I visited a builder of electric hydrofoil boards. They want a propeller motor that lives under water at the foot of the mast, with its speed controller in the same housing. They would take 1,500 a year. It is a middle-priced product: cost counts, but a flooded motor costs us more.

**Performance.** 120 rpm per volt at the propeller, forward and reverse. 6.3 N m continuous and 9 N m in bursts. 3,000 W continuous, drawn from the battery. Propeller thrust is 600 N, pushing the shaft into the motor.

**Supply.** 6 to 20 lithium cells, 84 V when full, 60 A continuous. The dry battery box takes a keyed XT90 plug, and a 12-pin M12 plug for throttle and kill cord. Pulling the kill cord must stop the drive even if the software hangs.

**Room and mass.** At most 72 mm across, 260 mm long without the protruding shaft, and 3.6 kg with leads.

**Surroundings.** Salt water with sand, up to 25 °C. IP68 at 2 m.

**What it must fit**
- Mast: flat face, four M5 screws on a 44 mm circle, round a 37 mm cable hole.
- Propeller: 12 mm bore, 4 mm cross pin, M8 nut. The pin's axis lies 26 mm behind the shoulder where the thread starts.
- Guard ring: six M4 on a 58 mm circle.
- Nose cone: six M3 on a 42 mm circle, turned 21° from the M4 holes.

**Service.** Dealers must be able to open the cable end and close it again with the leads still attached. People will lift the board by its leads, so a pull must not reach the electrical joints.

**Our side.** We are a small motor maker with bar lathes and a hand-winding bench. There is money for two hardened tools, no more.

## Design

### What the numbers ask of the motor

120 rpm/V fixes the torque constant at 60 / (2π × 120) = 0.080 N m/A. So 6.3 N m needs 79 A in the winding and 9 N m needs 113 A. On a full battery the shaft runs unloaded at 84 × 120 = 10,080 rpm. At 60 A, the 3,000 W are available from 50 V upward; a smaller pack gives less. The thrust of 600 N pushes inward, and the mast is bolted to the far end.

### Direct drive, with the hot winding on the outside

A 4:1 gearbox would shrink the motor, but its rotor would turn at 40,000 rpm and the gears would need their own oil room. Direct drive needs 38 kPa of shear in the air gap (6.3 N m / (2π × 17² × 91 mm³)), which a water-cooled stator can give. I take direct drive.

The winding has 58 mΩ between two leads, so it makes 79² × 0.058 = 360 W cold. With an outer rotor that heat leaves along the stator's hub. Even a 35 mm aluminium hub round a 16 mm shaft passage gives 91 / (2 × 167 × 761) K/mW, or 0.36 K/W, and a rise of about 130 K. With an inner rotor the stator is bonded straight into the tube, over 60 × π × 91 mm, and the tube stands in the water. The inner rotor wins.

### Winding and rotor

The stator has 18 slots and 6 poles, in 260 sheets of 0.35 mm electrical steel, 91 mm in all. Nine coils of five turns give 15 turns a phase. At 120 rpm the frequency is 6 Hz, and 2π × 6 × 15 × 1.0 mWb × √3 = 0.98 V, which is the speed constant asked for. The back iron behind a slot is 3.65 mm deep and carries 0.5 mWb / (3.65 × 91 mm²) = 1.5 T.

The rotor is three hexagonal steel cores with 18 flat-backed magnets, under a welded stainless sleeve 0.3 mm thick. Running gap is 0.55 mm. At 10,080 rpm each 9.3 g magnet pulls outward with about 147 N. Six of them load the sleeve with 147 × 6 / 2π = 140 N over 30 × 0.3 mm, or 16 MPa.

### Three rooms against the water

A lip seal alone would run in sand. So a carbon-on-ceramic face seal meets the water, an oil chamber lies behind it, and a lip seal keeps the oil out of the motor. The 316 shaft cannot be hardened by heat treatment, so the lip runs on a hardened 420 sleeve.

The tube has two O-rings at each end. Its mouths are bored to 60.8 mm where the screw holes are, so their edges cannot nick a ring on its way in. A bulkhead with its own O-ring divides motor room from controller room. Each of the three rooms can be leak-tested at its own screwed port. All outer aluminium is 6061-T6 or 5052, anodised.

### Where thrust and torque go

The propeller pushes on the 4 mm pin. Torsion in the 12 mm shaft is 16 × 9,000 / (π × 12³) = 27 MPa, about four times that at the edge of the cross hole, against 550 MPa yield.

Inward thrust passes from the shaft ring to the 6002 bearing, then to the retainer and its three M3 screws: 200 N each, 40 MPa. The cap's flange then presses on the tube, and the tube on the cable-end cap, so the cap screws carry none of it. The rear 6001 bearing floats against a wave washer and takes only its light preload.

The reaction to 9 N m crosses the six rear M3 cap screws: 9 N m / 30 mm = 300 N, 50 N a screw.

### The controller, stacked across the tube

One long board, 55 mm wide, with the area of the two round ones (4,850 mm²) would be 88 mm long. The room that holds the round stack is 36.5 mm long. The long board would bring the motor to about 286 mm, over the limit, so the boards lie crosswise.

Three rigid 5.5 mm plugs pass from the winding through the bulkhead into sockets on the power board. Flexible phase leads would need bending room. A moulded terminal ring holds the plugs and covers the winding head.

Each of six switches is two 150 V, 9.3 mΩ MOSFETs. They lose 2 × 79² × 4.65 mΩ = 58 W cold, plus switching. Their tops press on thin pads over an aluminium spreader: 0.4 mm / (6 W/m K × 373 mm²) = 0.18 K/W. The spreader passes the heat to bulkhead, tube and water.

Twelve link capacitors of 3.3 A carry 39.6 A of ripple; half of 79 A is 39.5 A. With no margin, their sharing must be worked out. An open kill-cord loop cuts the gate signals in hardware, whatever the processor does.

### Leads that can be opened and pulled

Potting the leads would seal well but rule out service. Instead three rubber seals sit in 9 mm seats, and a screwed gland plate squeezes them from 6.8 to 6 mm. A clamp on the plate flattens the 5.5 mm leads by about 1.2 mm and takes the pull. Plate, clamp and screw heads are 35.6 mm across and stand in the mast's 37 mm hole. With clamp and plate slackened, the cap slides back along the leads.

### Two hard tools

The lamination die and the terminal ring's mould use up the tooling money. Caps, tube, bulkhead, shaft and plugs are turned from bar, the spreader is turned and milled. Liners, pads and the insulating disc need only steel-rule dies. Bearings, seals, magnets, connectors and screws are bought.

### Order of assembly

1. Wind the stator, solder the tails into the phase plugs, varnish, and bond it into the tube.
2. Slide in and bond the bulkhead.
3. Press the balanced rotor into the shaft-end cap, fit shaft ring, sleeve and lip seal from the front, and guide the whole into the stator.
4. Fit the face seal, its washer and retaining ring.
5. Screw in the spreader, plug on the boards, close the cable end.
6. Leak-test all three rooms, then fill the oil chamber two thirds.

The bulkhead stays bonded, so from the cable end dealers reach the electronics but not the winding.

### Check against the brief

- **120 rpm/V, both ways:** not shown yet. The sum assumes 1.0 mWb a pole; a field calculation must confirm it.
- **6.3 N m continuous:** to be tested. The wire carries 79 / 2.55 = 31 A/mm² and depends on the water; the winding's temperature must be calculated first. A thermistor cuts the current back from 130 °C, to nothing at 150 °C.
- **9 N m bursts:** to be tested. Ripple rises to 57 A, over the capacitors' 39.6 A, so the bursts must be short: how short is still to be calculated and agreed with the builder. The board has no room for more cans.
- **3,000 W at 60 A:** met electrically from 50 V up; heat to be tested.
- **84 V supply:** met by the listed ratings, at 56% of the MOSFETs' 150 V and 70% of the converter's 120 V; the overshoot in switching is to be tested. Capacitor and MOSFET data must be checked before buying.
- **600 N thrust:** met in strength, with 40 MPa in the retainer's screws, under the 210 MPa yield of the softest 316 grade; the bearing's life is to be tested.
- **Size:** met, 65 mm across (limit 72) and 234 mm from boss to lead clamp (limit 260).
- **Mass:** met as listed, 3.23 kg of 3.6 kg; the leads' length is to be asked.
- **IP68 at 2 m:** to be tested.
- **Salt water with sand:** to be tested. Sand wears carbon; silicon carbide faces may be needed.
- **Mast, propeller, guard, cone and plugs:** met: M5 on 44 mm, pin 26 mm behind the shoulder, M4 on 58 mm, M3 on 42 mm at 21°, XT90, M12.
- **Kill cord:** to be tested; the circuit is laid out to stop the drive without the processor.
- **Reopening the cable end:** met.
- **Pull on the leads:** to be tested.
- **Two hard tools:** met.
- **Cost, 1,500 a year:** not costed; the winding hours need adding up.

One weak spot remains in the winding. The slot liners are PET, an insulation for about 130 °C, while the current reaches zero only at 150 °C. Long running between the two ages them. Before release they must become aramid, or the current must reach zero at 130 °C.

design.py (build123d, millimetres) builds the pieces and their assembly, and ends with product, the parts list, where each made piece names the folder of its shop programs. Its other words: bodies: what moves as one, the first standing still; joins: how the copies of a body hold; joints: a tree, each at 0 in the pose drawn; flexible: thin and springy; cables: drawn only; order: each copy with the way it comes from, and how far; show: about six seconds of the product at work; stands: false if it is held, hung or bolted down; mounted: what a wall, door or bench holds; part_of: the larger machine; in_place: wound, tied or threaded where it sits; yearly: how many are made in a year; spec: the ratings, loads, sizes and flows of such a product; drives: what moves each axis; tools: tool points with their payload; tolerances: datums, sizes and fits that matter, by piece. Part 1 of 2:

FILE: design.py
"""Submersible brushless motor 120 rpm/V, with its speed controller in the same housing."""

import math

from build123d import *

# Round pieces lie along their own z. A station (..._AT) is a distance behind the shaft-end face.

# ---- Body
BODY_D = 65
BODY_L = 220
ROLL = -2
EDGE = 0.3  # broken edges
LEAD_IN = 0.5  # chamfer on what is pushed into a seat
SQUEEZE = 0.5  # what a rubber bush is larger across than its seat

# ---- Metric threads: pitch, tap drill, clearance hole
THREADS = {2.5: (0.45, 2.05, 2.9), 3: (0.5, 2.5, 3.4), 4: (0.7, 3.3, 4.5), 5: (0.8, 4.2, 5.5), 8: (1.25, 6.8, 9)}
DRILL_POINT = 118
CSK_D, CSK_H = 6.72, 1.86  # head of ISO 10642 M3

# ---- Housing tube and the spigot that both caps share
TUBE_AT, TUBE_END = 18, 215
TUBE_L = TUBE_END - TUBE_AT
BORE = 60
LAND_D, LAND_L = 60.8, 8.5  # wider than an O-ring at the screw holes, so that their edges cannot nick it
RAMP = 1
STEP_D = 58.6  # the band that stops the stator on one side and the bulkhead on the other
CLOCK_W, CLOCK_TO = 3, 29.95  # keyway through the band, on +x: it clocks the stator and all behind it
SPIGOT_L = 17
SPIGOT_D = BORE - 0.04
SPIGOT_LAND_D = LAND_D - 0.1
CORD = 1.5
GLAND_W, GLAND_DEPTH = 2, 1.2  # the cord is squeezed 20%
GLANDS = (10, 13.5)  # from the flange
RING_ID = 57  # one size for caps and bulkhead
CAP_SCREWS, CAP_SCREW_ANGLE, CAP_SCREW_IN = 6, 30, 5  # count, first angle, from the tube's end
CAP_SCREW_R = 32.3  # the heads lie just under the skin
CAP_SCREW_HOLE = (3, 3.3, 7, 8.5)  # thread, mouth, thread depth, drilled depth

# ---- Shaft-end cap
BOSS_D, BOSS_TOP_D, BOSS_H = 38, 31.5, 8
FACE_HOLES = 6
# Tapped circles: diameter, first angle, thread, mouth, thread depth, drilled depth
GUARD_HOLES = (58, 30, 4, 4.3, 6, 8.2)
CONE_HOLES = (42, 51, 3, 3.7, 6, 7.6)
PORT_R, PORT_ANGLE, PORT_D = 26.5, 171, 5.2
PORT_DEPTH, PORT_M, PORT_THREAD = 5, 2.5, 6  # leak-test port of the motor room
PORT_WAY_D, PORT_WAY_AT = 2.5, 15.5  # its way into the motor room
SEAL_BORE = 26
CLIP_AT, CLIP_GROOVE_D, CLIP_GROOVE_W, CLIP_T = -6.5, 27.2, 1.3, 1.2  # DIN 472, 26 x 1.2
CLIP_ID, CLIP_OFFSET = 23.4, 0.5
CLIP_ANGLE, CLIP_SPREAD = 5, 31  # middle of the gap, and from there to each eye
CLIP_EYE_R, CLIP_EYE_D, CLIP_LUG_D = 11.8, 2, 4
WASHER_D, WASHER_ID, WASHER_T = 25.4, 18.2, 1
WASHER_AT = CLIP_AT + CLIP_T

# ---- Face seal for a 12 mm shaft: ceramic seat in a rubber cup, sprung carbon head
CUP_AT = WASHER_AT + WASHER_T
CUP_L, CUP_ID, CUP_BACK = 5, 15.3, 0.8
SEAT_D, SEAT_ID, SEAT_L = 22.5, 13.4, 4.7
HEAD_AT = CUP_AT + CUP_BACK + SEAT_L
HEAD_D, HEAD_L = 24, 11  # fitted length
BELLOWS_ID, BELLOWS_D, BELLOWS_L = 11.2, 16, 6  # grips the shaft and drives the head
SHIM_D, SHIM_T = 18, 1  # DIN 988 behind the head
CHAMBER_BORE, CHAMBER_D, CHAMBER = 25, 30, (4, 13)  # oil chamber between the two seals
LIP_AT, LIP_D, LIP_W = 15.5, 24, 5  # lip seal 15 x 24 x 5; the chamber's pressure seats it on the web
WEB_AT, WEB_T, WEB_BORE = LIP_AT + LIP_W, 1, 22.6  # the opened shaft ring passes the web

# ---- Screwed ports: two for the oil, one for the controller room's leak test
SERVICE_M, SERVICE_D, SERVICE_DEPTH, SERVICE_THREAD = 4, 8.2, 5.3, 7
SERVICE_WASHER_D, SERVICE_WASHER_T = 8, 0.8
OIL_AT, OIL_ANGLE = sum(CHAMBER) / 2, 70  # drain below, filler opposite
TEST_PORT_R = 23

# ---- Bearings: bore, outside, width, inner ring's outside
FRONT_BEARING = (15, 32, 9, 20.4)  # 6002, takes the thrust both ways
REAR_BEARING = (12, 28, 8, 17.1)  # 6001, floats against the wave washer
BALL_D = 4.76
FRONT_BEARING_AT, REAR_BEARING_AT = 23, 158.5
ABUT_D = 28  # shoulder and retainer touch the outer ring only
RETAINER_AT = FRONT_BEARING_AT + FRONT_BEARING[2]
RETAINER_NIP = 0.15  # the ring stands proud of its seat by more than its width varies, so the retainer always clamps it
RECESS_AT = RETAINER_AT - RETAINER_NIP
RETAINER_D, RETAINER_T, RETAINER_RECESS = 48.5, 3, 48.7
RETAINER_HOLES = (40, 0, 3, 3.3, 6, 7.5)
RETAINER_SCREWS = 3
WAVE_D, WAVE_ID, WAVE_T, WAVE_ROOM, WAVE_FREE = 27.5, 23.5, 0.3, 1.5, 2.5

# ---- Shaft, from cold-drawn bar of 550 MPa yield
TIP_AT, SEAT_AT = -70.5, -42
SHAFT_D = 11.992  # propeller seat, 12 -0.005/-0.010
SHAFT_LIMITS = (-0.002, 0.003)
TIP_M, TIP_CHAMFER, SEAT_CHAMFER = 8, 0.8, 1
THREAD_RELIEF_D, THREAD_RELIEF_W = 6.2, 2.5
PIN_AT, PIN_D = -16, 4.1  # cross hole for the propeller's drive pin, ISO 8734 4 m6
CENTRE_D = 2  # centre holes, 60 degrees
TRACK_AT = HEAD_AT + HEAD_L + SHIM_T
TRACK_D, TRACK_L = 15, WEB_AT - TRACK_AT  # the lip runs on a hardened sleeve, which goes on after bearing and ring
TRACK_BORE, TRACK_RAMP, TRACK_NOSE_D = 12.02, 1, 14.2  # retaining compound fills the gap and seals it
THRUST_SEAT_D = FRONT_BEARING[0] + 0.005  # k5
SHAFT_CLIP_D, SHAFT_CLIP_W, SHAFT_CLIP_T = 14.3, 1.1, 1  # DIN 471, 15 x 1
COLLAR_D = 19
JOURNAL_D = REAR_BEARING[0] + 0.005  # k5
SHAFT_END = REAR_BEARING_AT + REAR_BEARING[2] + LEAD_IN
RELIEF_W, RELIEF_DEPTH = 1.5, 0.25  # grinding reliefs
KEY_W, KEY_L, KEY_DEPTH, KEY_TOP = 5, 80, 3, 10.3  # DIN 6885 A

# ---- Stator: 18 slots, 6 poles, one slot a pole and phase
SLOTS, POLES = 18, 6
STATOR_AT = 51
SHEET, SHEETS = 0.35, 260  # stacked to height under the press, within one sheet; the varnish is not drawn
STACK = SHEET * SHEETS
STATOR_END = STATOR_AT + STACK
STATOR_D, STATOR_BORE = BORE - 0.1, 34
TOOTH, SLOT_MOUTH, SLOT_TOP, SLOT_ROOT = 3.2, 2, 17.8, 26.3
PUNCH_CORNER = 0.2
NOTCH_ROOT = 28.55  # a notch behind one tooth lines the sheets up and takes the terminal ring's key
STATOR_ANGLE = 180 / SLOTS  # that tooth lies on +x
LINER_T, LINER_FROM, LINER_CUFF = 0.2, 18.1, 1.5
LINER_L = STACK + 2 * LINER_CUFF
WEDGE_T, WEDGE_W = 0.6, 2.6
# Nine coils of 5 turns, 13 strands of 0.5, three in series a phase, in star:
# 15 turns x 1.0 mWb give 120 rpm/V, and 2 x 4.3 m of 2.55 mm2 give 58 milliohms.
COILS, COIL_SPAN = SLOTS // 2, 360 / POLES
END_TURN, BUNDLE_W, BUNDLE_T = 13.5, 3.5, 8  # the wire fills 59% of a bundle, about as in the slot
BUNDLE_OUT, BUNDLE_MIDDLE, BUNDLE_IN = 24.9, 22.7, 19  # each end turn winds inward, past its neighbour
CROWN_AT = STATOR_END + END_TURN
FIRST_COILS = (4, 5, 6)  # where each phase begins
LINK_D, LINK_IN = 3, BUNDLE_IN + 0.4  # 13 loose strands in a glass-silicone sleeve, which bend as single wires; their innermost radius
LINK_LEVELS = (CROWN_AT + LINK_D / 2, CROWN_AT + 1.55 * LINK_D)  # links and star point are laced on the crowns, the tails over them
INSULATOR_D, INSULATOR_ID, INSULATOR_T, INSULATOR_NOTCH = 58, 24, 0.5, 4  # on the cap, 2 clear of the front crowns
THERMISTOR_L, THERMISTOR_W, THERMISTOR_T, THERMISTOR_ANGLE, THERMISTOR_R = 6, 2.4, 1.6, 153, 23.2

# ---- Rotor
CORES, CORE_L, CORE_AF, CORE_BORE = 3, 30, 25, 16
CORE_SEAT_D = CORE_BORE - 0.03  # cores and rings slide on with retaining compound; the key takes the torque
CORE_AT = STATOR_AT + (STACK - CORES * CORE_L) / 2
MAGNET_W, MAGNET_D = 13.4, 32.1
BALANCE_T = 4
ROTOR_AT = CORE_AT - BALANCE_T
ROTOR_L = CORES * CORE_L + 2 * BALANCE_T
SLEEVE_ID, SLEEVE_T = MAGNET_D + 0.2, 0.3  # leaves 0.55 of running gap
KEY_AT = CORE_AT + CORES * CORE_L / 2

# ---- Bulkhead
BULKHEAD_AT, BULKHEAD_T = 164, 9
BULKHEAD_D = BORE - 0.04  # slides in cold over the terminal ring's pegs; retaining compound holds it on the step
BULKHEAD_GLAND = 4.5
HUB_D, HUB_L, HUB_BORE = 33, 6, REAR_BEARING[1] + 0.02
HUB_FLOOR = REAR_BEARING_AT + REAR_BEARING[2] + WAVE_ROOM - BULKHEAD_AT
HUB_RELIEF_D, HUB_RELIEF = 22, 1.5
PHASES, PHASE_ANGLE, PHASE_R = 3, 90, 23.3
CELLS = [PHASE_ANGLE + 360 / PHASES * k for k in range(PHASES)]
LEAD_SEAL_D, GROMMET_L, GROMMET_GRIP = 8.5, 4.4, 0.2  # hole for a peg and a phase plug's seal; the seal's length, and what its bore is smaller
SENSOR_R, SENSOR_ANGLE = 25.3, PHASE_ANGLE + 44.5  # the thermistor's lead runs straight back here
SENSOR_LEAD_D, SENSOR_WAY_D, SENSOR_SEAL_D, SENSOR_SEAT_L = 1.5, 2.5, 4, 5

# ---- Terminal ring: covers the rear winding head, stands on the stack and carries the phase plugs
DRAFT = 0.5
TERMINAL_D, TERMINAL_WALL, TERMINAL_FLOOR = STEP_D - 0.2, 1, 1.5
TERMINAL_H = BULKHEAD_AT - STATOR_END - 0.3
TERMINAL_ID, TERMINAL_SKIRT = HUB_D + 0.5, 5
PEG_D, PEG_H, PEG_BORE, PEG_MOUTH = LEAD_SEAL_D - 0.2, 3.3, 5.42, 1
TAB_W, TAB_R, TAB_UP, TAB_DOWN = CLOCK_W - 0.2, (NOTCH_ROOT + 0.1, CLOCK_TO - 0.15), 12, 2.5  # its key: up in the tube's keyway, down in the stack's notch
PEG_TOP_AT = STATOR_END + TERMINAL_H + PEG_H

# ---- Controller: three like cells, one a phase, x outward along each
SPREADER_AT = BULKHEAD_AT + BULKHEAD_T
SPREADER_D, SPREADER_T = BORE - 0.1, 5  # heat paste lies on its rim, and between it and the bulkhead
SPREADER_HOLES = (46, PHASE_ANGLE + 30, 3, 3.3, 6.8, 7.6)
SPREADER_CBORE_D, SPREADER_CBORE = 6, 3
PLUG_SLEEVE_D, PLUG_SLEEVE_L = 8, 6  # seat of the sleeve that insulates a phase plug
POST_R, POST_D, POST_ANGLE = 22.8, 6.5, PHASE_ANGLE + 60
PEDESTAL_H = 1.9  # one under each switch; round them is room for parts and soldered ends
PAD_L, PAD_W, PAD_CORNER, PAD_T, PAD_SQUEEZED = 11.5, 6.6, 1, 0.5, 0.4  # 6 W/m K; it insulates the MOSFETs' tops from the spreader
FET_L, FET_W, FET_H = 6.1, 5.1, 0.7  # PG-WSON-8
FET_ROWS, FET_SIDE = (10.1, 15.9), 5.4  # two side by side make one switch
PAD_R = sum(FET_ROWS) / 2
POST_H = PEDESTAL_H + PAD_SQUEEZED + FET_H
POWER_AT = SPREADER_AT + SPREADER_T + POST_H
POWER_D, POWER_T = 57.5, 2
BOARD_HOLE = 3.2
LEAD_D = 5.5  # 10 AWG silicone lead; the signal cable is as thick
BATTERY_X, BATTERY_HOLE = 4, 3.7
# DC link: twelve polymer cans share the bridge's ripple current.
BULK_D, BULK_H, BULK_PITCH = 10, 13, 5
BULK_PLACES = [(12.5, 0), (12.5, 60), (22.6, 25), (22.6, -25)]  # radius and angle in a cell
SOCKET_D, SOCKET_L, SOCKET_BELOW, SOCKET_HOLE = 7, 14, 1, 7.1  # 5.5 mm bullet connectors
BULLET_D, BULLET_PIN, BULLET_BORE = 5.5, 8, 3  # the winding's tail runs through the plug, and solder fills the bore
BULLET_FOOT, BULLET_COLLAR_D, BULLET_COLLAR_T = PEG_H + TERMINAL_FLOOR - PEG_MOUTH, 6.5, 1  # the collar stands on its peg and takes the mating force
BULLET_FOOT_D = 5  # its knurl clears the peg's bore, and keys the epoxy
BULLET_L = POWER_AT - SOCKET_BELOW + BULLET_PIN - PEG_TOP_AT  # from the collar's seat to the tip
SPACER_L, SPACER_AF, SPACER_STUD = 16, 5, 8
LOGIC_AT = POWER_AT + POWER_T + SPACER_L
LOGIC_D, LOGIC_T = 53.5, 1.6
LOGIC_TOP_AT = LOGIC_AT + LOGIC_T
LOGIC_LEAD_X, LEAD_HOLE = 6, 6.4
POWER_NOTCH_R, LOGIC_NOTCH_R = SENSOR_R, SENSOR_R - 1  # both boards are notched for the thermistor's lead
STACKER_R, STACKER_ANGLE, STACKER_PITCH, STACKER_SOCKET_H, STACKER_ENGAGED = 22.5, -44.5, 1.27, 4.4, 3
STACKER_PINS = ["TEMP_{}", "PHASE_{}", "GND", "GH_{}", "VBUS", "GL_{}", "SENSE_P_{}", "SENSE_N_{}"]

# ---- JST GH connectors with side entry, the mouth toward -y
GH_PITCH, GH_H, GH_MOUTH, GH_BACK, GH_DEPTH = 1.25, 4.25, 2.45, 1.6, 3.2
GH_PLUG_L, GH_PLUG_H, GH_PLUG_UP = 5.7, 2.8, 0.6
LATCH_W, LATCH_AT, LATCH_H, LATCH_BARB = 2, 1, 1.2, 0.5
SIGNAL_PINS, SIGNAL_X, SIGNAL_Y = 12, 15.5, -9
SENSOR_PINS, SENSOR_SOCKET_R = 2, 12.5
CORE_D, JACKET_IN = 0.8, 2.5  # the signal cable's cores; its jacket stands so far in past the entry seal

# ---- Cable-end cap, its origin in the mast face
SKIRT_ID, REAR_FLOOR = 54.5, 13
PLUG_ROOM_D, PLUG_ROOM_FLOOR = 34, 10.5
WELL_D, WELL_DEPTH = 35, 2.2
ENTRY_X = 7
ENTRIES = [(ENTRY_X, 0), (-ENTRY_X, 0), (0, SIGNAL_Y)]  # plus, minus, signal
# The gland plate squeezes three seals; with it and the clamp slackened, the cap slides back along the leads.
PLATE_D, PLATE_T, PLATE_LEAD_D = WELL_D - 0.4, 2, LEAD_D + 0.1
PLATE_SCREW_R, PLATE_SCREW_ANGLES, PLATE_HOLE, PLATE_CBORE_D = 12.5, (90, 230, 310), (3, 3.3, 5, 6), 6.5
ENTRY_D, ENTRY_L, ENTRY_FREE = 9, 6, 6.8
NOSE_D = 7  # a seal's nose lines the hole beside its seat
# The plate's jaw stands in the mast's cable hole. The clamp presses each lead into it by a seventh of its section, and takes the pull.
JAW_H, JAW_FACE = 6.4, 1.5  # its face lies so far past the leads' axes
CLAMP_L, CLAMP_W, CLAMP_T, CLAMP_CORNER = 32, 5, 6, 1
CLAMP_SCREW_X, CLAMP_HOLE = 12.5, (3, 3.3, 5.8, 6.6)
MAST_HOLES = (44, 45, 5, 5.4, 7.5, 9.9)
MAST_SCREWS = 4

# ---- Plugs on the floor
XT90_PITCH, XT90_W, XT90_H = 11, 21.2, 10.4
XT90_AT = (-175, 259, XT90_H / 2)
M12_D = 15
M12_AT = (0, 320, M12_D / 2)

UP = (Align.CENTER, Align.CENTER, Align.MIN)


def outline(*corners):
    """(diameter, z) points through the corners; a third number chamfers that corner."""
    points = []
    for k, (d, z, *chamfer_size) in enumerate(corners):
        if not chamfer_size:
            points.append((d, z))
            continue
        for other in (corners[k - 1], corners[(k + 1) % len(corners)]):
            share = chamfer_size[0] / math.hypot((other[0] - d) / 2, other[1] - z)
            points.append((d + (other[0] - d) * share, z + (other[1] - z) * share))
    return points


def section(*corners):
    """Half section through (diameter, z) corners, to revolve about z."""
    with BuildSketch(Plane.XZ) as half:
        Polygon(*[(d / 2, z) for d, z in outline(*corners)], align=None)
    return half.sketch


def band(inside, outside, z, length, edge=None):
    """Half section of a plain ring or groove."""
    more = (edge,) if edge else ()
    return section((inside, z, *more), (outside, z, *more), (outside, z + length, *more), (inside, z + length, *more))


def point_length(d):
    return d / 2 / math.tan(math.radians(DRILL_POINT / 2))


def tapped_hole(m, mouth, thread, drilled):
    """A blind tapped hole from z = 0 downward, with its chamfer and the drill's point."""
    core = THREADS[m][1]
    with BuildPart() as hole:
        revolve(section((0, 0.1), (mouth + 0.2, 0.1), (m, (m - mouth) / 2), (m, -thread), (core, -thread), (core, -drilled), (0, -drilled - point_length(core))), Axis.Z)
    return hole.part


def circle_of(holes, count, z, facing=1):
    """Places on a bolt circle at height z, looking along +z or -z."""
    return [Rot(0, 0, holes[1] + 360 / count * k) * Pos(holes[0] / 2, 0, z) * Rot(90 - 90 * facing, 0, 0) for k in range(count)]


def radial_places(r, z):
    """Places of the cap screws, looking outward."""
    return [Rot(0, 0, CAP_SCREW_ANGLE + 360 / CAP_SCREWS * k) * Pos(r, 0, z) * Rot(0, 90, 0) for k in range(CAP_SCREWS)]


def polar(r, angle, z=0):
    return Vector(r * math.cos(math.radians(angle)), r * math.sin(math.radians(angle)), z)


def spigot(flange, way):
    """Corners of a cap's spigot, from the flange's rim to the free end."""
    land = LAND_L - EDGE
    return [(BODY_D, flange, EDGE), (SPIGOT_LAND_D, flange), (SPIGOT_LAND_D, flange + way * land), (SPIGOT_D, flange + way * (land + RAMP)), (SPIGOT_D, flange + way * SPIGOT_L, LEAD_IN)]


def glands(flange, way):
    """Where a spigot's two O-ring grooves begin, along +z."""
    return [min(flange + way * at, flange + way * (at + GLAND_W)) for at in GLANDS]


# ---------------------------------------------------------------- Housing

CAP_END = TUBE_AT + SPIGOT_L
CAP_FACE = [(BOSS_TOP_D, -BOSS_H), (BOSS_D, 0), (BODY_D, 0, 0.2)]
CAP_REAR_BORE = [(RETAINER_RECESS, CAP_END, EDGE), (RETAINER_RECESS, RECESS_AT), (FRONT_BEARING[1], RECESS_AT, LEAD_IN), (FRONT_BEARING[1], FRONT_BEARING_AT),
                 (ABUT_D, FRONT_BEARING_AT), (ABUT_D, WEB_AT + WEB_T), (WEB_BORE, WEB_AT + WEB_T)]
CAP_FRONT_BORE = [(WEB_BORE, WEB_AT), (LIP_D, WEB_AT), (LIP_D, LIP_AT), (CHAMBER_BORE, LIP_AT - RAMP), (CHAMBER_BORE, CUP_AT + CUP_L), (SEAL_BORE, CUP_AT + CUP_L), (SEAL_BORE, -BOSS_H, 0.25)]
OIL_PORTS = [Rot(0, 0, OIL_ANGLE + turn) * Pos(BODY_D / 2, 0, OIL_AT) * Rot(0, 90, 0) for turn in (0, 180)]
OIL_WAY = (BODY_D - CHAMBER_D) / 2 + 1


def service_port(thread, through):
    """A counterbored, tapped way from z = 0 downward."""
    core, tapped = THREADS[SERVICE_M][1], SERVICE_DEPTH + thread
    with BuildPart() as way:
        revolve(section((0, EDGE), (SERVICE_D, EDGE), (SERVICE_D, -SERVICE_DEPTH), (SERVICE_M, -SERVICE_DEPTH), (SERVICE_M, -tapped), (core, -tapped), (core, -through), (0, -through)), Axis.Z)
    return way.part


def make_shaft_end_cap():
    with BuildPart() as cap:
        revolve(section(*CAP_FACE, *spigot(TUBE_AT, 1), *CAP_REAR_BORE, *CAP_FRONT_BORE), Axis.Z)
        for z in glands(TUBE_AT, 1):
            revolve(band(BORE - 2 * GLAND_DEPTH, BODY_D, z, GLAND_W), Axis.Z, mode=Mode.SUBTRACT)
        revolve(band(0, CLIP_GROOVE_D, CLIP_AT, CLIP_GROOVE_W), Axis.Z, mode=Mode.SUBTRACT)
        revolve(band(0, CHAMBER_D, CHAMBER[0], CHAMBER[1] - CHAMBER[0]), Axis.Z, mode=Mode.SUBTRACT)
        for holes in (GUARD_HOLES, CONE_HOLES):
            with Locations(*circle_of(holes, FACE_HOLES, 0, -1)):
                add(tapped_hole(*holes[2:]), mode=Mode.SUBTRACT)
        with Locations(*circle_of(RETAINER_HOLES, RETAINER_SCREWS, RECESS_AT)):
            add(tapped_hole(*RETAINER_HOLES[2:]), mode=Mode.SUBTRACT)
        with Locations(*radial_places(SPIGOT_LAND_D / 2, TUBE_AT + CAP_SCREW_IN)):
            add(tapped_hole(*CAP_SCREW_HOLE), mode=Mode.SUBTRACT)
        with Locations(polar(PORT_R, PORT_ANGLE)):
            add(port(), mode=Mode.SUBTRACT)
        with Locations(*OIL_PORTS):
            add(service_port(SERVICE_THREAD, OIL_WAY), mode=Mode.SUBTRACT)
    return cap.part


def port():
    core, tapped = THREADS[PORT_M][1], PORT_DEPTH + PORT_THREAD
    neck = PORT_WAY_AT - point_length(PORT_WAY_D - core)
    with BuildPart() as way:
        revolve(section((0, 0), (PORT_D, 0), (PORT_D, PORT_DEPTH), (PORT_M, PORT_DEPTH), (PORT_M, tapped), (core, tapped), (core, neck),
                        (PORT_WAY_D, PORT_WAY_AT), (PORT_WAY_D, CAP_END), (0, CAP_END)), Axis.Z)
    return way.part


TUBE_FRONT_BORE = [(LAND_D, 0, EDGE), (LAND_D, LAND_L), (BORE, LAND_L + RAMP), (BORE, STATOR_END - TUBE_AT), (STEP_D, STATOR_END - TUBE_AT)]
TUBE_REAR_BORE = [(STEP_D, BULKHEAD_AT - TUBE_AT), (BORE, BULKHEAD_AT - TUBE_AT), (BORE, TUBE_L - LAND_L - RAMP), (LAND_D, TUBE_L - LAND_L), (LAND_D, TUBE_L, EDGE)]
TUBE_SCREW_ROWS = (CAP_SCREW_IN, TUBE_L - CAP_SCREW_IN)
TUBE_CSK_D = CSK_D + BODY_D - 2 * CAP_SCREW_R


def make_housing_tube():
    with BuildPart() as tube:
        revolve(section((BODY_D, TUBE_L, EDGE), (BODY_D, 0, EDGE), *TUBE_FRONT_BORE, *TUBE_REAR_BORE), Axis.Z)
        Box(CLOCK_TO, CLOCK_W, TUBE_L, align=(Align.MIN, Align.CENTER, Align.MIN), mode=Mode.SUBTRACT)
        for z in TUBE_SCREW_ROWS:
            with Locations(*radial_places(BODY_D / 2, z)):
                CounterSinkHole(THREADS[3][2] / 2, TUBE_CSK_D / 2, depth=4, counter_sink_angle=90)
    return tube.part


REAR_FLANGE = TUBE_END - BODY_L
REAR_INSIDE = [(SKIRT_ID, REAR_FLANGE - SPIGOT_L, EDGE), (SKIRT_ID, -REAR_FLOOR), (PLUG_ROOM_D, -REAR_FLOOR, EDGE), (PLUG_ROOM_D, -PLUG_ROOM_FLOOR), (0, -PLUG_ROOM_FLOOR)]
REAR_FACE = [(0, -WELL_DEPTH), (WELL_D, -WELL_DEPTH), (WELL_D, 0, EDGE), (BODY_D, 0, LEAD_IN)]


def plate_screw_places(z):
    return [Pos(polar(PLATE_SCREW_R, angle, z)) for angle in PLATE_SCREW_ANGLES]


def clamp_screw_places(y, z):
    """Looking along +y."""
    return [Pos(side * CLAMP_SCREW_X, y, z) * Rot(-90, 0, 0) for side in (-1, 1)]


def make_cable_end_cap():
    with BuildPart() as cap:
        revolve(section(*REAR_FACE, *spigot(REAR_FLANGE, -1), *REAR_INSIDE), Axis.Z)
        for z in glands(REAR_FLANGE, -1):
            revolve(band(BORE - 2 * GLAND_DEPTH, BODY_D, z, GLAND_W), Axis.Z, mode=Mode.SUBTRACT)
        with Locations(*[(x, y, -WELL_DEPTH) for x, y in ENTRIES]):
            CounterBoreHole(NOSE_D / 2, ENTRY_D / 2, ENTRY_L, depth=PLUG_ROOM_FLOOR)
        with Locations(*plate_screw_places(-WELL_DEPTH)):
            add(tapped_hole(*PLATE_HOLE), mode=Mode.SUBTRACT)
        with Locations((TEST_PORT_R, 0)):
            add(service_port(REAR_FLOOR - SERVICE_DEPTH, REAR_FLOOR + 1), mode=Mode.SUBTRACT)
        with Locations(*circle_of(MAST_HOLES, MAST_SCREWS, 0)):
            add(tapped_hole(*MAST_HOLES[2:]), mode=Mode.SUBTRACT)
        with Locations(*radial_places(SPIGOT_LAND_D / 2, REAR_FLANGE - CAP_SCREW_IN)):
            add(tapped_hole(*CAP_SCREW_HOLE), mode=Mode.SUBTRACT)
    return cap.part


JAW_TOP = PLATE_T + JAW_H
CLAMP_AT = JAW_TOP - CLAMP_T  # the clamp's underside, over the plate's


def make_gland_plate():
    with BuildPart() as plate:
        revolve(section((0, 0), (PLATE_D, 0, EDGE), (PLATE_D, JAW_TOP, EDGE), (0, JAW_TOP)), Axis.Z)
        with BuildSketch(Plane.XY.offset(PLATE_T)):
            with Locations((0, JAW_FACE)):
                Rectangle(PLATE_D, PLATE_D, align=(Align.CENTER, Align.MIN))
            SlotCenterPoint((0, 0), (0, SIGNAL_Y), PLATE_LEAD_D)
        extrude(amount=JAW_H, mode=Mode.SUBTRACT)
        with Locations(*[(x, y, JAW_TOP) for x, y in ENTRIES]):
            CounterSinkHole(PLATE_LEAD_D / 2, PLATE_LEAD_D / 2 + LEAD_IN, depth=JAW_TOP, counter_sink_angle=90)
        with Locations(*plate_screw_places(PLATE_T)):
            Cylinder(PLATE_CBORE_D / 2, JAW_H, align=UP, mode=Mode.SUBTRACT)
            Hole(THREADS[3][2] / 2)
        with Locations(*clamp_screw_places(JAW_FACE, CLAMP_AT + CLAMP_T / 2)):
            add(tapped_hole(*CLAMP_HOLE), mode=Mode.SUBTRACT)
    return plate.part


TONGUE_W = PLATE_LEAD_D - 0.3


def make_lead_clamp():
    """Its face on y = 0 bears on the battery leads, its tongue on the signal cable."""
    with BuildPart() as clamp:
        with BuildSketch() as plan:
            Rectangle(CLAMP_L, CLAMP_W, align=(Align.CENTER, Align.MIN))
            fillet(plan.vertices(), CLAMP_CORNER)
            Rectangle(TONGUE_W, -SIGNAL_Y, align=(Align.CENTER, Align.MAX))
        extrude(amount=CLAMP_T)
        with Locations(*clamp_screw_places(CLAMP_W, CLAMP_T / 2)):
            Hole(THREADS[3][2] / 2)
    return clamp.part


BULKHEAD_OUTSIDE = [(BULKHEAD_D, BULKHEAD_T, EDGE), (BULKHEAD_D, 0, EDGE), (HUB_D, 0), (HUB_D, -HUB_L, EDGE)]
BULKHEAD_BORE = [(HUB_BORE, -HUB_L, LEAD_IN), (HUB_BORE, HUB_FLOOR), (HUB_RELIEF_D, HUB_FLOOR), (HUB_RELIEF_D, HUB_FLOOR + HUB_RELIEF), (0, HUB_FLOOR + HUB_RELIEF)]


def make_bulkhead():
    with BuildPart() as bulkhead:
        revolve(section((0, BULKHEAD_T), *BULKHEAD_OUTSIDE, *BULKHEAD_BORE), Axis.Z)
        revolve(band(BORE - 2 * GLAND_DEPTH, BODY_D, BULKHEAD_GLAND, GLAND_W), Axis.Z, mode=Mode.SUBTRACT)
        with Locations((0, 0, BULKHEAD_T)), PolarLocations(PHASE_R, PHASES, PHASE_ANGLE):
            CounterSinkHole(LEAD_SEAL_D / 2, LEAD_SEAL_D / 2 + EDGE, depth=BULKHEAD_T, counter_sink_angle=90)
        with Locations(polar(SENSOR_R, SENSOR_ANGLE, BULKHEAD_T)):
            CounterBoreHole(SENSOR_WAY_D / 2, SENSOR_SEAL_D / 2, SENSOR_SEAT_L, depth=BULKHEAD_T)
        with Locations(*circle_of(SPREADER_HOLES, PHASES, BULKHEAD_T)):
            add(tapped_hole(*SPREADER_HOLES[2:]), mode=Mode.SUBTRACT)
    return bulkhead.part


def make_bearing_retainer():
    with BuildPart() as retainer:
        revolve(band(ABUT_D, RETAINER_D, 0, RETAINER_T, EDGE), Axis.Z)
        with Locations(*circle_of(RETAINER_HOLES, RETAINER_SCREWS, RETAINER_T)):
            CounterSinkHole(THREADS[3][2] / 2, CSK_D / 2, counter_sink_angle=90)
    return retainer.part


def make_seal_washer():
    with BuildPart() as washer:
        with BuildSketch():
            Circle(WASHER_D / 2)
            Circle(WASHER_ID / 2, mode=Mode.SUBTRACT)
        extrude(amount=WASHER_T)
    return washer.part


# ---------------------------------------------------------------- Rotor

COLLAR_AT = RETAINER_AT
CENTRE_DEPTH = CENTRE_D / 2 / math.tan(math.radians(30))
SHAFT_FRONT = [(TIP_M, TIP_AT, TIP_CHAMFER), (TIP_M, SEAT_AT), (SHAFT_D, SEAT_AT, SEAT_CHAMFER), (SHAFT_D, WEB_AT), (THRUST_SEAT_D, WEB_AT, EDGE), (THRUST_SEAT_D, COLLAR_AT), (COLLAR_D, COLLAR_AT, EDGE)]
SHAFT_REAR = [(COLLAR_D, ROTOR_AT, EDGE), (CORE_SEAT_D, ROTOR_AT), (CORE_SEAT_D, REAR_BEARING_AT, LEAD_IN), (JOURNAL_D, REAR_BEARING_AT), (JOURNAL_D, SHAFT_END, LEAD_IN)]
# Grooves: root diameter, start, width
SHAFT_FRONT_GROOVES = [(THREAD_RELIEF_D, SEAT_AT - THREAD_RELIEF_W, THREAD_RELIEF_W), (SHAFT_D - 2 * RELIEF_DEPTH, WEB_AT - RELIEF_W, RELIEF_W),
                       (SHAFT_CLIP_D, FRONT_BEARING_AT - SHAFT_CLIP_W, SHAFT_CLIP_W), (THRUST_SEAT_D - 2 * RELIEF_DEPTH, COLLAR_AT - RELIEF_W, RELIEF_W)]
SHAFT_REAR_GROOVES = [(CORE_SEAT_D - 2 * RELIEF_DEPTH, ROTOR_AT, RELIEF_W), (JOURNAL_D - 2 * RELIEF_DEPTH, REAR_BEARING_AT, RELIEF_W)]


def make_shaft():
    with BuildPart() as shaft:
        revolve(section((0, TIP_AT + CENTRE_DEPTH), (CENTRE_D, TIP_AT), *SHAFT_FRONT, *SHAFT_REAR, (CENTRE_D, SHAFT_END), (0, SHAFT_END - CENTRE_DEPTH)), Axis.Z)
        for root, z, width in SHAFT_FRONT_GROOVES + SHAFT_REAR_GROOVES:
            revolve(band(root, BODY_D, z, width), Axis.Z, mode=Mode.SUBTRACT)
        with BuildSketch(Plane.YZ.offset(CORE_BORE / 2 - KEY_DEPTH)), Locations((0, KEY_AT)):
            SlotOverall(KEY_L, KEY_W, rotation=90)
        extrude(amount=KEY_W, mode=Mode.SUBTRACT)
        with Locations(Pos(0, 0, PIN_AT) * Rot(0, 90, 0)):
            Cylinder(PIN_D / 2, 2 * SHAFT_D, mode=Mode.SUBTRACT)
    return shaft.part


def make_seal_sleeve():
    """Its ramp leads the lip on."""
    with BuildPart() as sleeve:
        revolve(section((TRACK_BORE, 0), (TRACK_NOSE_D, 0), (TRACK_D, TRACK_RAMP), (TRACK_D, TRACK_L), (TRACK_BORE, TRACK_L, EDGE)), Axis.Z)
    return sleeve.part


def make_rotor_core():
    with BuildPart() as core:
        with BuildSketch():
            RegularPolygon(CORE_AF / 2, POLES, major_radius=False)
            Circle(CORE_BORE / 2, mode=Mode.SUBTRACT)
        extrude(amount=CORE_L)
        chamfer(core.edges().filter_by(GeomType.CIRCLE), LEAD_IN)
        Box(KEY_TOP, KEY_W, CORE_L, align=(Align.MIN, Align.CENTER, Align.MIN), mode=Mode.SUBTRACT)
    return core.part


def make_magnet():
    """Magnetised along x. North and south poles have one shape, and are two bought parts."""
    with BuildPart() as magnet:
        with BuildSketch():
            Circle(MAGNET_D / 2)
            with Locations((CORE_AF / 2, 0)):
                Rectangle(MAGNET_D, MAGNET_W, align=(Align.MIN, Align.CENTER), mode=Mode.INTERSECT)
        extrude(amount=CORE_L)
        chamfer(magnet.edges().filter_by(Axis.Z), EDGE)
    return magnet.part


def make_balance_ring():
    with BuildPart() as ring:
        revolve(band(CORE_BORE, MAGNET_D, 0, BALANCE_T, EDGE), Axis.Z)
    return ring.part


def make_magnet_sleeve():
    with BuildPart() as sleeve:
        revolve(band(SLEEVE_ID, SLEEVE_ID + 2 * SLEEVE_T, 0, ROTOR_L), Axis.Z)
    return sleeve.part


def make_key():
    with BuildPart() as key:
        with BuildSketch(Plane.YZ):
            SlotOverall(KEY_L, KEY_W, rotation=90)
        extrude(amount=KEY_W)
    return key.part


# ---------------------------------------------------------------- Stator

FLANK = 180 / SLOTS
ROOT_CENTRE = (SLOT_ROOT + TOOTH / 2) / (1 + math.sin(math.radians(FLANK)))
ROOT_R = SLOT_ROOT - ROOT_CENTRE


def slot_half(x, inset=0.0):
    """Half the width of the slot on +x, between parallel teeth."""
    return x * math.tan(math.radians(FLANK)) - (TOOTH / 2 + inset) / math.cos(math.radians(FLANK))


def slot_room(start, inset):
    """The slot on +x from radius start outward, less inset at its flanks and root."""
    left, apex, right = (Vector(ROOT_CENTRE, 0) + polar(ROOT_R - inset, side * (90 + FLANK)) for side in (-1, 0, 1))
    with BuildSketch() as room:
        with BuildLine():
            Polyline(right, (start, slot_half(start, inset)), (start, -slot_half(start, inset)), left)
            ThreePointArc(left, apex, right)
        make_face()
    return room.sketch


def make_stator_lamination():
    with BuildSketch() as slot:
        add(slot_room(SLOT_TOP, 0))
        Rectangle(SLOT_TOP, SLOT_MOUTH, align=(Align.MIN, Align.CENTER))
        fillet(slot.vertices().filter_by_position(Axis.X, SLOT_TOP - 0.01, SLOT_TOP + 0.01), PUNCH_CORNER)
    with BuildPart() as lamination:
        with BuildSketch():
            Circle(STATOR_D / 2)
            Circle(STATOR_BORE / 2, mode=Mode.SUBTRACT)
            with PolarLocations(0, SLOTS):
                add(slot.sketch, mode=Mode.SUBTRACT)
            with PolarLocations(NOTCH_ROOT, 1, -STATOR_ANGLE):
                RectangleRounded(CLOCK_W, CLOCK_W, PUNCH_CORNER, align=(Align.MIN, Align.CENTER), mode=Mode.SUBTRACT)
        extrude(amount=SHEET)
    return lamination.part


def make_slot_liner():
    with BuildPart() as liner:
        with BuildSketch():
            add(slot_room(LINER_FROM, 0))
            add(slot_room(LINER_FROM - 1, LINER_T), mode=Mode.SUBTRACT)
        extrude(amount=LINER_L)
    return liner.part


def make_slot_wedge():
    with BuildPart() as wedge:
        Box(WEDGE_T, WEDGE_W, LINER_L, align=(Align.CENTER, Align.CENTER, Align.MIN))
    return wedge.part


def make_coil():
    """The strands are drawn as one bundle, about the middle of the stack"""
    with BuildSketch() as side:
        add(slot_room(SLOT_TOP + WEDGE_T, LINER_T))
        fillet(side.vertices().group_by(Axis.X)[0], LEAD_IN)
    bend = BUNDLE_T / 2 + EDGE
    crown = STACK / 2 + END_TURN - BUNDLE_T / 2
    with BuildLine() as path:
        course = ThreePointArc(polar(BUNDLE_OUT, 0, crown), polar(BUNDLE_MIDDLE, COIL_SPAN / 2, crown), polar(BUNDLE_IN, COIL_SPAN, crown), mode=Mode.PRIVATE)
        bridge = course.edge().trim(bend / course.length, 1 - bend / course.length)
        add(bridge)
        feet = []
        for end, way in ((0, -1), (1, 1)):
            foot = bridge @ end + (bridge % end) * way * bend - Vector(0, 0, bend)
            TangentArc(bridge @ end, foot, tangent=(bridge % end) * way)
            feet.append(Plane(foot, x_dir=(bridge % end).cross(Vector(0, 0, 1)), z_dir=(0, 0, 1)))
    with BuildSketch() as bundle:
        RectangleRounded(BUNDLE_W, BUNDLE_T, 1.4)
    with BuildPart() as coil:
        sweep(feet[0] * bundle.face(), path.wire())
        for angle, foot in zip((0, COIL_SPAN), feet):
            in_slot = Rot(0, 0, angle) * side.face()
            loft([Pos(0, 0, LINER_L / 2) * in_slot, foot * bundle.face()], ruled=True)
            extrude(in_slot, amount=LINER_L / 2, dir=(0, 0, 1))
        mirror(about=Plane.XY)
    return coil.part


def make_head_insulator():
    """A notch on +x leaves the leak-test port open."""
    with BuildPart() as disc:
        with BuildSketch():
            Circle(INSULATOR_D / 2)
            Circle(INSULATOR_ID / 2, mode=Mode.SUBTRACT)
            SlotCenterPoint((INSULATOR_D / 2, 0), (PORT_R, 0), INSULATOR_NOTCH, mode=Mode.SUBTRACT)
        extrude(amount=INSULATOR_T)
    return disc.part


def make_thermistor():
    with BuildPart() as bead:
        Box(THERMISTOR_W, THERMISTOR_L, THERMISTOR_T, align=UP)
        fillet(bead.edges().filter_by(Axis.Y), EDGE)
    return bead.part


def drafted(d, rise):
    return d - 2 * rise * math.tan(math.radians(DRAFT))


TROUGH_H = TERMINAL_H - TERMINAL_FLOOR
SKIRT_AT = TROUGH_H - TERMINAL_SKIRT
SKIRT_D = TERMINAL_ID + 2 * TERMINAL_WALL
TERMINAL_INSIDE = [(TERMINAL_D - 2 * TERMINAL_WALL, 0), (drafted(TERMINAL_D - 2 * TERMINAL_WALL, TROUGH_H), TROUGH_H, EDGE), (drafted(SKIRT_D, -TERMINAL_SKIRT), TROUGH_H, EDGE), (SKIRT_D, SKIRT_AT)]


def make_terminal_ring():
    with BuildPart() as peg:
        revolve(section((0, 0), (PEG_D, 0), (drafted(PEG_D, PEG_H), PEG_H, LEAD_IN), (0, PEG_H)), Axis.Z)
    with BuildPart() as ring:
        revolve(section(*TERMINAL_INSIDE, (TERMINAL_ID, SKIRT_AT), (drafted(TERMINAL_ID, SKIRT_AT - TERMINAL_H), TERMINAL_H, LEAD_IN), (drafted(TERMINAL_D, TERMINAL_H), TERMINAL_H, LEAD_IN), (TERMINAL_D, 0)), Axis.Z)
        with Locations((0, 0, TERMINAL_H)), PolarLocations(PHASE_R, PHASES, PHASE_ANGLE):
            add(peg.part)
        with Locations(Pos(0, 0, TROUGH_H) * Rot(180, 0, 0)), PolarLocations(PHASE_R, PHASES, -PHASE_ANGLE):
            CounterSinkHole(PEG_BORE / 2, PEG_BORE / 2 + PEG_MOUTH, depth=TERMINAL_FLOOR + PEG_H, counter_sink_angle=90)
        with Locations(polar(SENSOR_R, SENSOR_ANGLE, TROUGH_H)):
            Cylinder(SENSOR_WAY_D / 2, TERMINAL_FLOOR, align=UP, mode=Mode.SUBTRACT)
        with BuildSketch() as tab, Locations((sum(TAB_R) / 2, 0)):
            Rectangle(TAB_R[1] - TAB_R[0], TAB_W)
        extrude(tab.sketch, amount=TAB_UP, taper=DRAFT)
        extrude(tab.sketch, amount=-TAB_DOWN)
    return ring.part


PLUG_FOOT = [(BULLET_FOOT_D, -BULLET_FOOT, EDGE), (BULLET_FOOT_D, 0), (BULLET_COLLAR_D, 0)]
PLUG_PIN = [(BULLET_COLLAR_D, BULLET_COLLAR_T), (BULLET_D, BULLET_COLLAR_T), (BULLET_D, BULLET_L, 0.8)]

def make_phase_plug():
    """The collar's seat lies on z = 0; the foot below it is knurled."""
    with BuildPart() as plug:
        revolve(section(*PLUG_FOOT, *PLUG_PIN, (BULLET_BORE, BULLET_L), (BULLET_BORE, -BULLET_FOOT)), Axis.Z)
    return plug.part


# ---------------------------------------------------------------- Controller

def make_heat_spreader():
    with BuildPart() as spreader:
        Cylinder(SPREADER_D / 2, SPREADER_T, align=UP)
        chamfer(spreader.edges().filter_by(GeomType.CIRCLE).group_by(Axis.Z)[0], EDGE)
        with BuildSketch(Plane.XY.offset(SPREADER_T)), PolarLocations(PAD_R, PHASES, PHASE_ANGLE), GridLocations(0, 2 * FET_SIDE, 1, 2):
            RectangleRounded(PAD_L, PAD_W, PAD_CORNER)
        extrude(amount=PEDESTAL_H)
        with Locations((0, 0, SPREADER_T)), PolarLocations(PHASE_R, PHASES, PHASE_ANGLE):
            Hole(PLUG_SLEEVE_D / 2)
        with Locations(polar(SENSOR_R, SENSOR_ANGLE, SPREADER_T)):
            Hole(SENSOR_WAY_D / 2)
        with Locations(*circle_of(SPREADER_HOLES, PHASES, SPREADER_T)):
            CounterBoreHole(THREADS[3][2] / 2, SPREADER_CBORE_D / 2, SPREADER_CBORE)
        with Locations((0, 0, SPREADER_T)), PolarLocations(POST_R, PHASES, POST_ANGLE):
            Cylinder(POST_D / 2, POST_H, align=UP)
            Hole(3 / 2)
    return spreader.part


def make_thermal_pad():
    with BuildPart() as pad:
        with BuildSketch():
            RectangleRounded(PAD_L, PAD_W, PAD_CORNER)
        extrude(amount=PAD_T)
    return pad.part


def make_power_board():
    with BuildPart() as board:
        with BuildSketch():
            Circle(POWER_D / 2)
            with PolarLocations(POST_R, PHASES, POST_ANGLE):
                Circle(BOARD_HOLE / 2, mode=Mode.SUBTRACT)
            with PolarLocations(PHASE_R, PHASES, PHASE_ANGLE):
                Circle(SOCKET_HOLE / 2, mode=Mode.SUBTRACT)
            with PolarLocations(BATTERY_X, 2):
                Circle(BATTERY_HOLE / 2, mode=Mode.SUBTRACT)
            SlotCenterPoint(polar(POWER_D / 2, SENSOR_ANGLE), polar(POWER_NOTCH_R, SENSOR_ANGLE), SENSOR_WAY_D, mode=Mode.SUBTRACT)
        extrude(amount=POWER_T)
    return board.part


def make_logic_board():
    with BuildPart() as board:
        with BuildSketch():
            Circle(LOGIC_D / 2)
            with PolarLocations(POST_R, PHASES, POST_ANGLE):
                Circle(BOARD_HOLE / 2, mode=Mode.SUBTRACT)
            with PolarLocations(LOGIC_LEAD_X, 2):
                Circle(LEAD_HOLE / 2, mode=Mode.SUBTRACT)
            SlotCenterPoint(polar(LOGIC_D / 2, SENSOR_ANGLE), polar(LOGIC_NOTCH_R, SENSOR_ANGLE), SENSOR_WAY_D, mode=Mode.SUBTRACT)
        extrude(amount=LOGIC_T)
    return board.part


def make_mosfet():
    with BuildPart() as mosfet:
        Box(FET_W, FET_L, FET_H, align=UP)
    return mosfet.part


def make_phase_socket():
    with BuildPart() as socket:
        revolve(section((BULLET_D, 0, EDGE), (SOCKET_D, 0), (SOCKET_D, SOCKET_L, EDGE), (0, SOCKET_L), (0, BULLET_PIN + 1), (BULLET_D, BULLET_PIN + 1)), Axis.Z)
    return socket.part


def make_link_capacitor():
    with BuildPart() as can:
        revolve(section((0, 0), (BULK_D, 0), (BULK_D, BULK_H, EDGE), (0, BULK_H)), Axis.Z)
    return can.part


def make_stack_header():
    with BuildPart() as header:
        Box(4 * STACKER_PITCH, 3.4, SPACER_L - STACKER_SOCKET_H - 0.5, align=UP)
        with GridLocations(STACKER_PITCH, STACKER_PITCH, 4, 2):
            Box(0.4, 0.4, SPACER_L - STACKER_SOCKET_H + STACKER_ENGAGED, align=UP)
    return header.part


def make_stack_socket():
    with BuildPart() as socket:
        Box(4 * STACKER_PITCH + 0.4, 3.1, STACKER_SOCKET_H, align=UP)
        with GridLocations(STACKER_PITCH, STACKER_PITCH, 4, 2):
            Box(0.4, 0.4, STACKER_ENGAGED + 0.5, align=UP, mode=Mode.SUBTRACT)
    return socket.part


INWARD = (Align.CENTER, Align.MIN, Align.MIN)
GH_WIRES = GH_DEPTH - GH_MOUTH - GH_PLUG_L  # where the wires leave a mated plug


def make_signal_socket(pins):
    with BuildPart() as socket:
        with Locations((0, -GH_MOUTH)):
            Box((pins - 1) * GH_PITCH + 4.5, GH_MOUTH + GH_BACK, GH_H, align=INWARD)
        with Locations((0, -GH_MOUTH, GH_PLUG_UP)):
            Box((pins + 1) * GH_PITCH + 0.1, GH_DEPTH, GH_PLUG_H + 0.1, align=INWARD, mode=Mode.SUBTRACT)
        with Locations((0, GH_DEPTH - GH_MOUTH - LATCH_AT - LATCH_H - 0.05, GH_PLUG_UP)):
            Box(LATCH_W + 0.2, LATCH_H + 0.1, GH_H, align=INWARD, mode=Mode.SUBTRACT)
    return socket.part


def make_signal_plug(pins):
    """As it sits in its socket."""
    with BuildPart() as plug:
        with Locations((0, GH_WIRES, GH_PLUG_UP)):
            Box((pins + 1) * GH_PITCH, GH_PLUG_L, GH_PLUG_H, align=INWARD)
        with BuildSketch(Plane.YZ), Locations((GH_DEPTH - GH_MOUTH - LATCH_AT, GH_PLUG_UP + GH_PLUG_H)):
            Polygon((0, 0), (-LATCH_H, LATCH_BARB), (-LATCH_H, 0), align=None)
        extrude(amount=LATCH_W / 2, both=True)
    return plug.part


def make_board_spacer():
    with BuildPart() as spacer:
        with BuildSketch():
            RegularPolygon(SPACER_AF / 2, 6, major_radius=False, rotation=30)
        extrude(amount=SPACER_L)
        revolve(band(0, 3, -SPACER_STUD, SPACER_STUD), Axis.Z)
        with Locations((0, 0, SPACER_L)):
            Hole(3 / 2, 8)
    return spacer.part


# ---------------------------------------------------------------- Bearings, seals and fasteners

def make_inner_ring(bore, outside, width, shoulder):
    with BuildPart() as ring:
        revolve(section((bore, 0, EDGE), (shoulder, 0), (shoulder, width), (bore, width, EDGE)), Axis.Z)
        with Locations((0, 0, width / 2)):
            Torus((bore + outside) / 4, BALL_D / 2 + 0.02, mode=Mode.SUBTRACT)
    return ring.part


def make_outer_ring(bore, outside, width, shoulder):
    """With its two rubber seals, which lie below the faces; the row of balls is drawn as one ring"""
    inside = bore + outside - shoulder
    with BuildPart() as ring:
        revolve(section((inside, 0), (outside, 0, EDGE), (outside, width, EDGE), (inside, width)), Axis.Z)
        for z in (EDGE, width - EDGE - 1):
            revolve(band(shoulder + 0.6, inside, z, 1), Axis.Z)
        with Locations((0, 0, width / 2)):
            Torus((bore + outside) / 4, BALL_D / 2)
    return ring.part


def make_wave_washer():
    """Three waves, drawn 0.1 into the faces on both sides; free it stands WAVE_FREE high."""
    rise, steps = (WAVE_ROOM + 0.2 - WAVE_T) / 2, 12
    with BuildPart() as washer:
        cuts = []
        for k in range(steps + 1):
            angle = 120 / steps * k
            with BuildSketch(Plane.XZ.rotated((0, 0, angle)), mode=Mode.PRIVATE) as cut, Locations(((WAVE_D + WAVE_ID) / 4, rise * math.cos(math.radians(3 * angle)))):
                Rectangle((WAVE_D - WAVE_ID) / 2, WAVE_T)
            cuts.append(cut.sketch.face())
        wave = loft(cuts, mode=Mode.PRIVATE)
        with PolarLocations(0, 3):
            add(wave)
    return washer.part


def make_retaining_ring():
    """DIN 472 as it sits in its groove, the gap on +x."""
    with BuildPart() as ring:
        with BuildSketch() as plan:
            Circle(CLIP_GROOVE_D / 2)
            with Locations((CLIP_OFFSET, 0)):
                Circle(CLIP_ID / 2, mode=Mode.SUBTRACT)
            Polygon((0, 0), polar(2 * SEAL_BORE, 9 - CLIP_SPREAD), polar(2 * SEAL_BORE, CLIP_SPREAD - 9), align=None, mode=Mode.SUBTRACT)
            eyes = [polar(CLIP_EYE_R, side * CLIP_SPREAD) for side in (-1, 1)]
            with Locations(*eyes):
                Circle(CLIP_LUG_D / 2)
            Circle(CLIP_GROOVE_D / 2, mode=Mode.INTERSECT)
            fillet([v for v in plan.vertices() if abs(math.hypot(v.X - CLIP_OFFSET, v.Y) - CLIP_ID / 2) < 0.01 and abs(math.degrees(math.atan2(v.Y, v.X))) > CLIP_SPREAD], 2)
            with Locations(*eyes):
                Circle(CLIP_EYE_D / 2, mode=Mode.SUBTRACT)
        extrude(amount=CLIP_T)
    return ring.part


def make_shaft_ring():
    """DIN 471 as it sits in its groove, the gap on +x."""
    eyes = [polar(9, side * 17) for side in (-1, 1)]
    with BuildPart() as ring:
        with BuildSketch():
            with Locations((-0.5, 0)):
                Circle(8.85)
            with Locations(*eyes):
                Circle(1.8)
                Circle(0.85, mode=Mode.SUBTRACT)
            Circle(SHAFT_CLIP_D / 2, mode=Mode.SUBTRACT)
            Rectangle(12, 2, align=(Align.MIN, Align.CENTER), mode=Mode.SUBTRACT)
        extrude(amount=SHAFT_CLIP_T)
    return ring.part


def make_seat_cup():
    with BuildPart() as cup:
        revolve(section((CUP_ID, 0), (SEAL_BORE + SQUEEZE, 0), (SEAL_BORE + SQUEEZE, CUP_L, LEAD_IN), (SEAT_D, CUP_L), (SEAT_D, CUP_BACK), (CUP_ID, CUP_BACK)), Axis.Z)
    return cup.part


def make_ceramic_seat():
    with BuildPart() as seat:
        revolve(band(SEAT_ID, SEAT_D, 0, SEAT_L), Axis.Z)
    return seat.part


def make_seal_head():
    """Carbon nose, steel shell and spring, as one unit."""
    with BuildPart() as head:
        revolve(section((SEAT_ID, 0), (19, 0), (19, 1.5), (HEAD_D, 1.5, LEAD_IN), (HEAD_D, 5), (21, 5), (21, HEAD_L - 2), (HEAD_D, HEAD_L - 2), (HEAD_D, HEAD_L, LEAD_IN),
                        (BELLOWS_D, HEAD_L), (BELLOWS_D, HEAD_L - BELLOWS_L), (SEAT_ID, HEAD_L - BELLOWS_L)), Axis.Z)
    return head.part


def make_lip_seal():
    """Its lip and garter spring face the oil chamber."""
    with BuildPart() as seal:
        revolve(section((LIP_D + SQUEEZE, 0, LEAD_IN), (LIP_D + SQUEEZE, LIP_W), (16, LIP_W), (16, 3), (TRACK_D - 0.4, 1.4), (16, 0.5), (18, 0.5), (18, 3.5), (21.5, 3.5), (21.5, 0)), Axis.Z)
    return seal.part


def make_plain_ring(inside, outside, length):
    with BuildPart() as ring:
        revolve(band(inside, outside, 0, length), Axis.Z)
    return ring.part


def make_grommet(lead, hole):
    with BuildPart() as seal:
        revolve(band(lead - GROMMET_GRIP, hole + SQUEEZE, 0, GROMMET_L, EDGE), Axis.Z)
    return seal.part


def make_entry_seal():
    """At its free length; pressed into its closed seat, it closes on the lead by a tenth."""
    nose = PLUG_ROOM_FLOOR - WELL_DEPTH - ENTRY_L
    with BuildPart() as seal:
        revolve(band(LEAD_D, ENTRY_D, 0, ENTRY_FREE), Axis.Z)
        revolve(band(LEAD_D, NOSE_D, -nose, nose), Axis.Z)
    return seal.part


def make_o_ring():
    with BuildPart() as ring:
        Torus((RING_ID + CORD) / 2, CORD / 2)
    return ring.part


def make_countersunk_screw(length):
    with BuildPart() as screw:
        revolve(section((0, 0), (CSK_D, 0), (3, -CSK_H), (3, -length, EDGE), (0, -length)), Axis.Z)
        with BuildSketch():
            RegularPolygon(1, 6, major_radius=False)
        extrude(amount=-1.3, mode=Mode.SUBTRACT)
    return screw.part


def make_cap_screw(m, length, head, key):
    with BuildPart() as screw:
        revolve(section((0, m), (head, m, m / 10), (head, 0), (m, 0), (m, -length, EDGE), (0, -length)), Axis.Z)
        with BuildSketch(Plane.XY.offset(m)):
            RegularPolygon(key / 2, 6, major_radius=False)
        extrude(amount=-0.55 * m, mode=Mode.SUBTRACT)
    return screw.part


def make_battery_plug():
    """XT90, its leads entering at z = 0; two cut corners key it."""
    with BuildPart() as plug:
        with BuildSketch() as plan:
            Rectangle(XT90_H, XT90_W)
            chamfer(plan.vertices().group_by(Axis.Y)[0], 3)
        extrude(amount=30)
        with BuildSketch(Plane.XY.offset(30)):
            add(plan.sketch_local)
            offset(amount=-1, kind=Kind.INTERSECTION)
            with GridLocations(0, XT90_PITCH, 1, 2):
                Circle(2.25, mode=Mode.SUBTRACT)
        extrude(amount=-11, mode=Mode.SUBTRACT)
    return plug.part


def make_control_plug():
    """Field-wired M12 plug, its cable entering at z = 0."""
    with BuildPart() as plug:
        revolve(section((0, 0), (8, 0), (10, 10), (M12_D, 14), (M12_D, 28, LEAD_IN), (11, 28), (11, 29), (M12_D, 29, LEAD_IN), (M12_D, 37, LEAD_IN), (12, 37), (12, 45, LEAD_IN), (9, 45), (9, 38), (0, 38)), Axis.Z)
    return plug.part


# ---------------------------------------------------------------- Assembly

AXIS_H = BODY_D / 2
MOTOR = Pos(0, 0, AXIS_H) * Rot(-90, 0, 0) * Rot(0, 0, ROLL)
PORT_WASHER_T, PORT_HEAD = 0.5, 2.5


def at(z, angle=0, x=0, y=0):
    """A place at station z, turned about the shaft, then moved off it."""
    return MOTOR * Rot(0, 0, angle) * Pos(x, y, z)


def on_rotor(z, angle=0, x=0):
    return at(z, angle - ROLL, x)


# Core and angle of each magnet; north and south poles take turns round the rotor.
NORTH, SOUTH = ([(core, 360 / POLES * (k + 0.5)) for core in range(CORES) for k in range(first, POLES, 2)] for first in (0, 1))
SERVICE_PORTS = [*[at(0) * place for place in OIL_PORTS], at(BODY_L, 0, TEST_PORT_R)]
SIGNAL_SOCKET = at(LOGIC_TOP_AT, 0, SIGNAL_X, SIGNAL_Y) * Rot(0, 0, -90)
SENSOR_SOCKET = at(LOGIC_TOP_AT, SENSOR_ANGLE, SENSOR_SOCKET_R) * Rot(0, 0, 90)
PLATE_AT = BODY_L - WELL_DEPTH


if __name__ == "__main__":
    lamination, liner, wedge, coil = make_stator_lamination(), make_slot_liner(), make_slot_wedge(), make_coil()
    core, magnet, balance_ring = make_rotor_core(), make_magnet(), make_balance_ring()
    o_ring, lead_seal, entry_seal = make_o_ring(), make_grommet(BULLET_D, LEAD_SEAL_D), make_entry_seal()
    plug_sleeve, can = make_plain_ring(BULLET_D, PLUG_SLEEVE_D + SQUEEZE, PLUG_SLEEVE_L), make_link_capacitor()
    sealing_washer, sealing_screw, clamp_screw = make_plain_ring(SERVICE_M, SERVICE_WASHER_D, SERVICE_WASHER_T), make_cap_screw(SERVICE_M, 6, 7, 3), make_cap_screw(3, 10, 5.5, 2.5)
    countersunk_screw, spreader_screw, short_screw = make_countersunk_screw(8), make_cap_screw(3, 8, 5.5, 2.5), make_cap_screw(3, 6, 5.5, 2.5)
    pad, mosfet, spacer = make_thermal_pad(), make_mosfet(), make_board_spacer()
    phase_plug, phase_socket, stack_header, stack_socket = make_phase_plug(), make_phase_socket(), make_stack_header(), make_stack_socket()
    slot_angles = [STATOR_ANGLE + 360 / SLOTS * k for k in range(SLOTS)]
    core_stations = [CORE_AT + CORE_L * k for k in range(CORES)]
    post_angles = [POST_ANGLE + 360 / PHASES * k for k in range(PHASES)]
    gland_stations = [*glands(TUBE_AT, 1), *glands(TUBE_END, -1), BULKHEAD_AT + BULKHEAD_GLAND]
    flipped = Rot(180, 0, 0)
    assembly = Compound(children=[
        at(TUBE_AT) * make_housing_tube(),  # Housing tube-1
        at(0) * make_shaft_end_cap(),  # Shaft-end cap-1
        at(BODY_L) * make_cable_end_cap(),  # Cable-end cap-1
        at(BULKHEAD_AT) * make_bulkhead(),  # Bulkhead-1
        *[at(z + GLAND_W / 2) * o_ring for z in gland_stations],  # O-ring
        *[at(TUBE_AT) * place * countersunk_screw for z in TUBE_SCREW_ROWS for place in radial_places(CAP_SCREW_R, z)],  # Cap screw
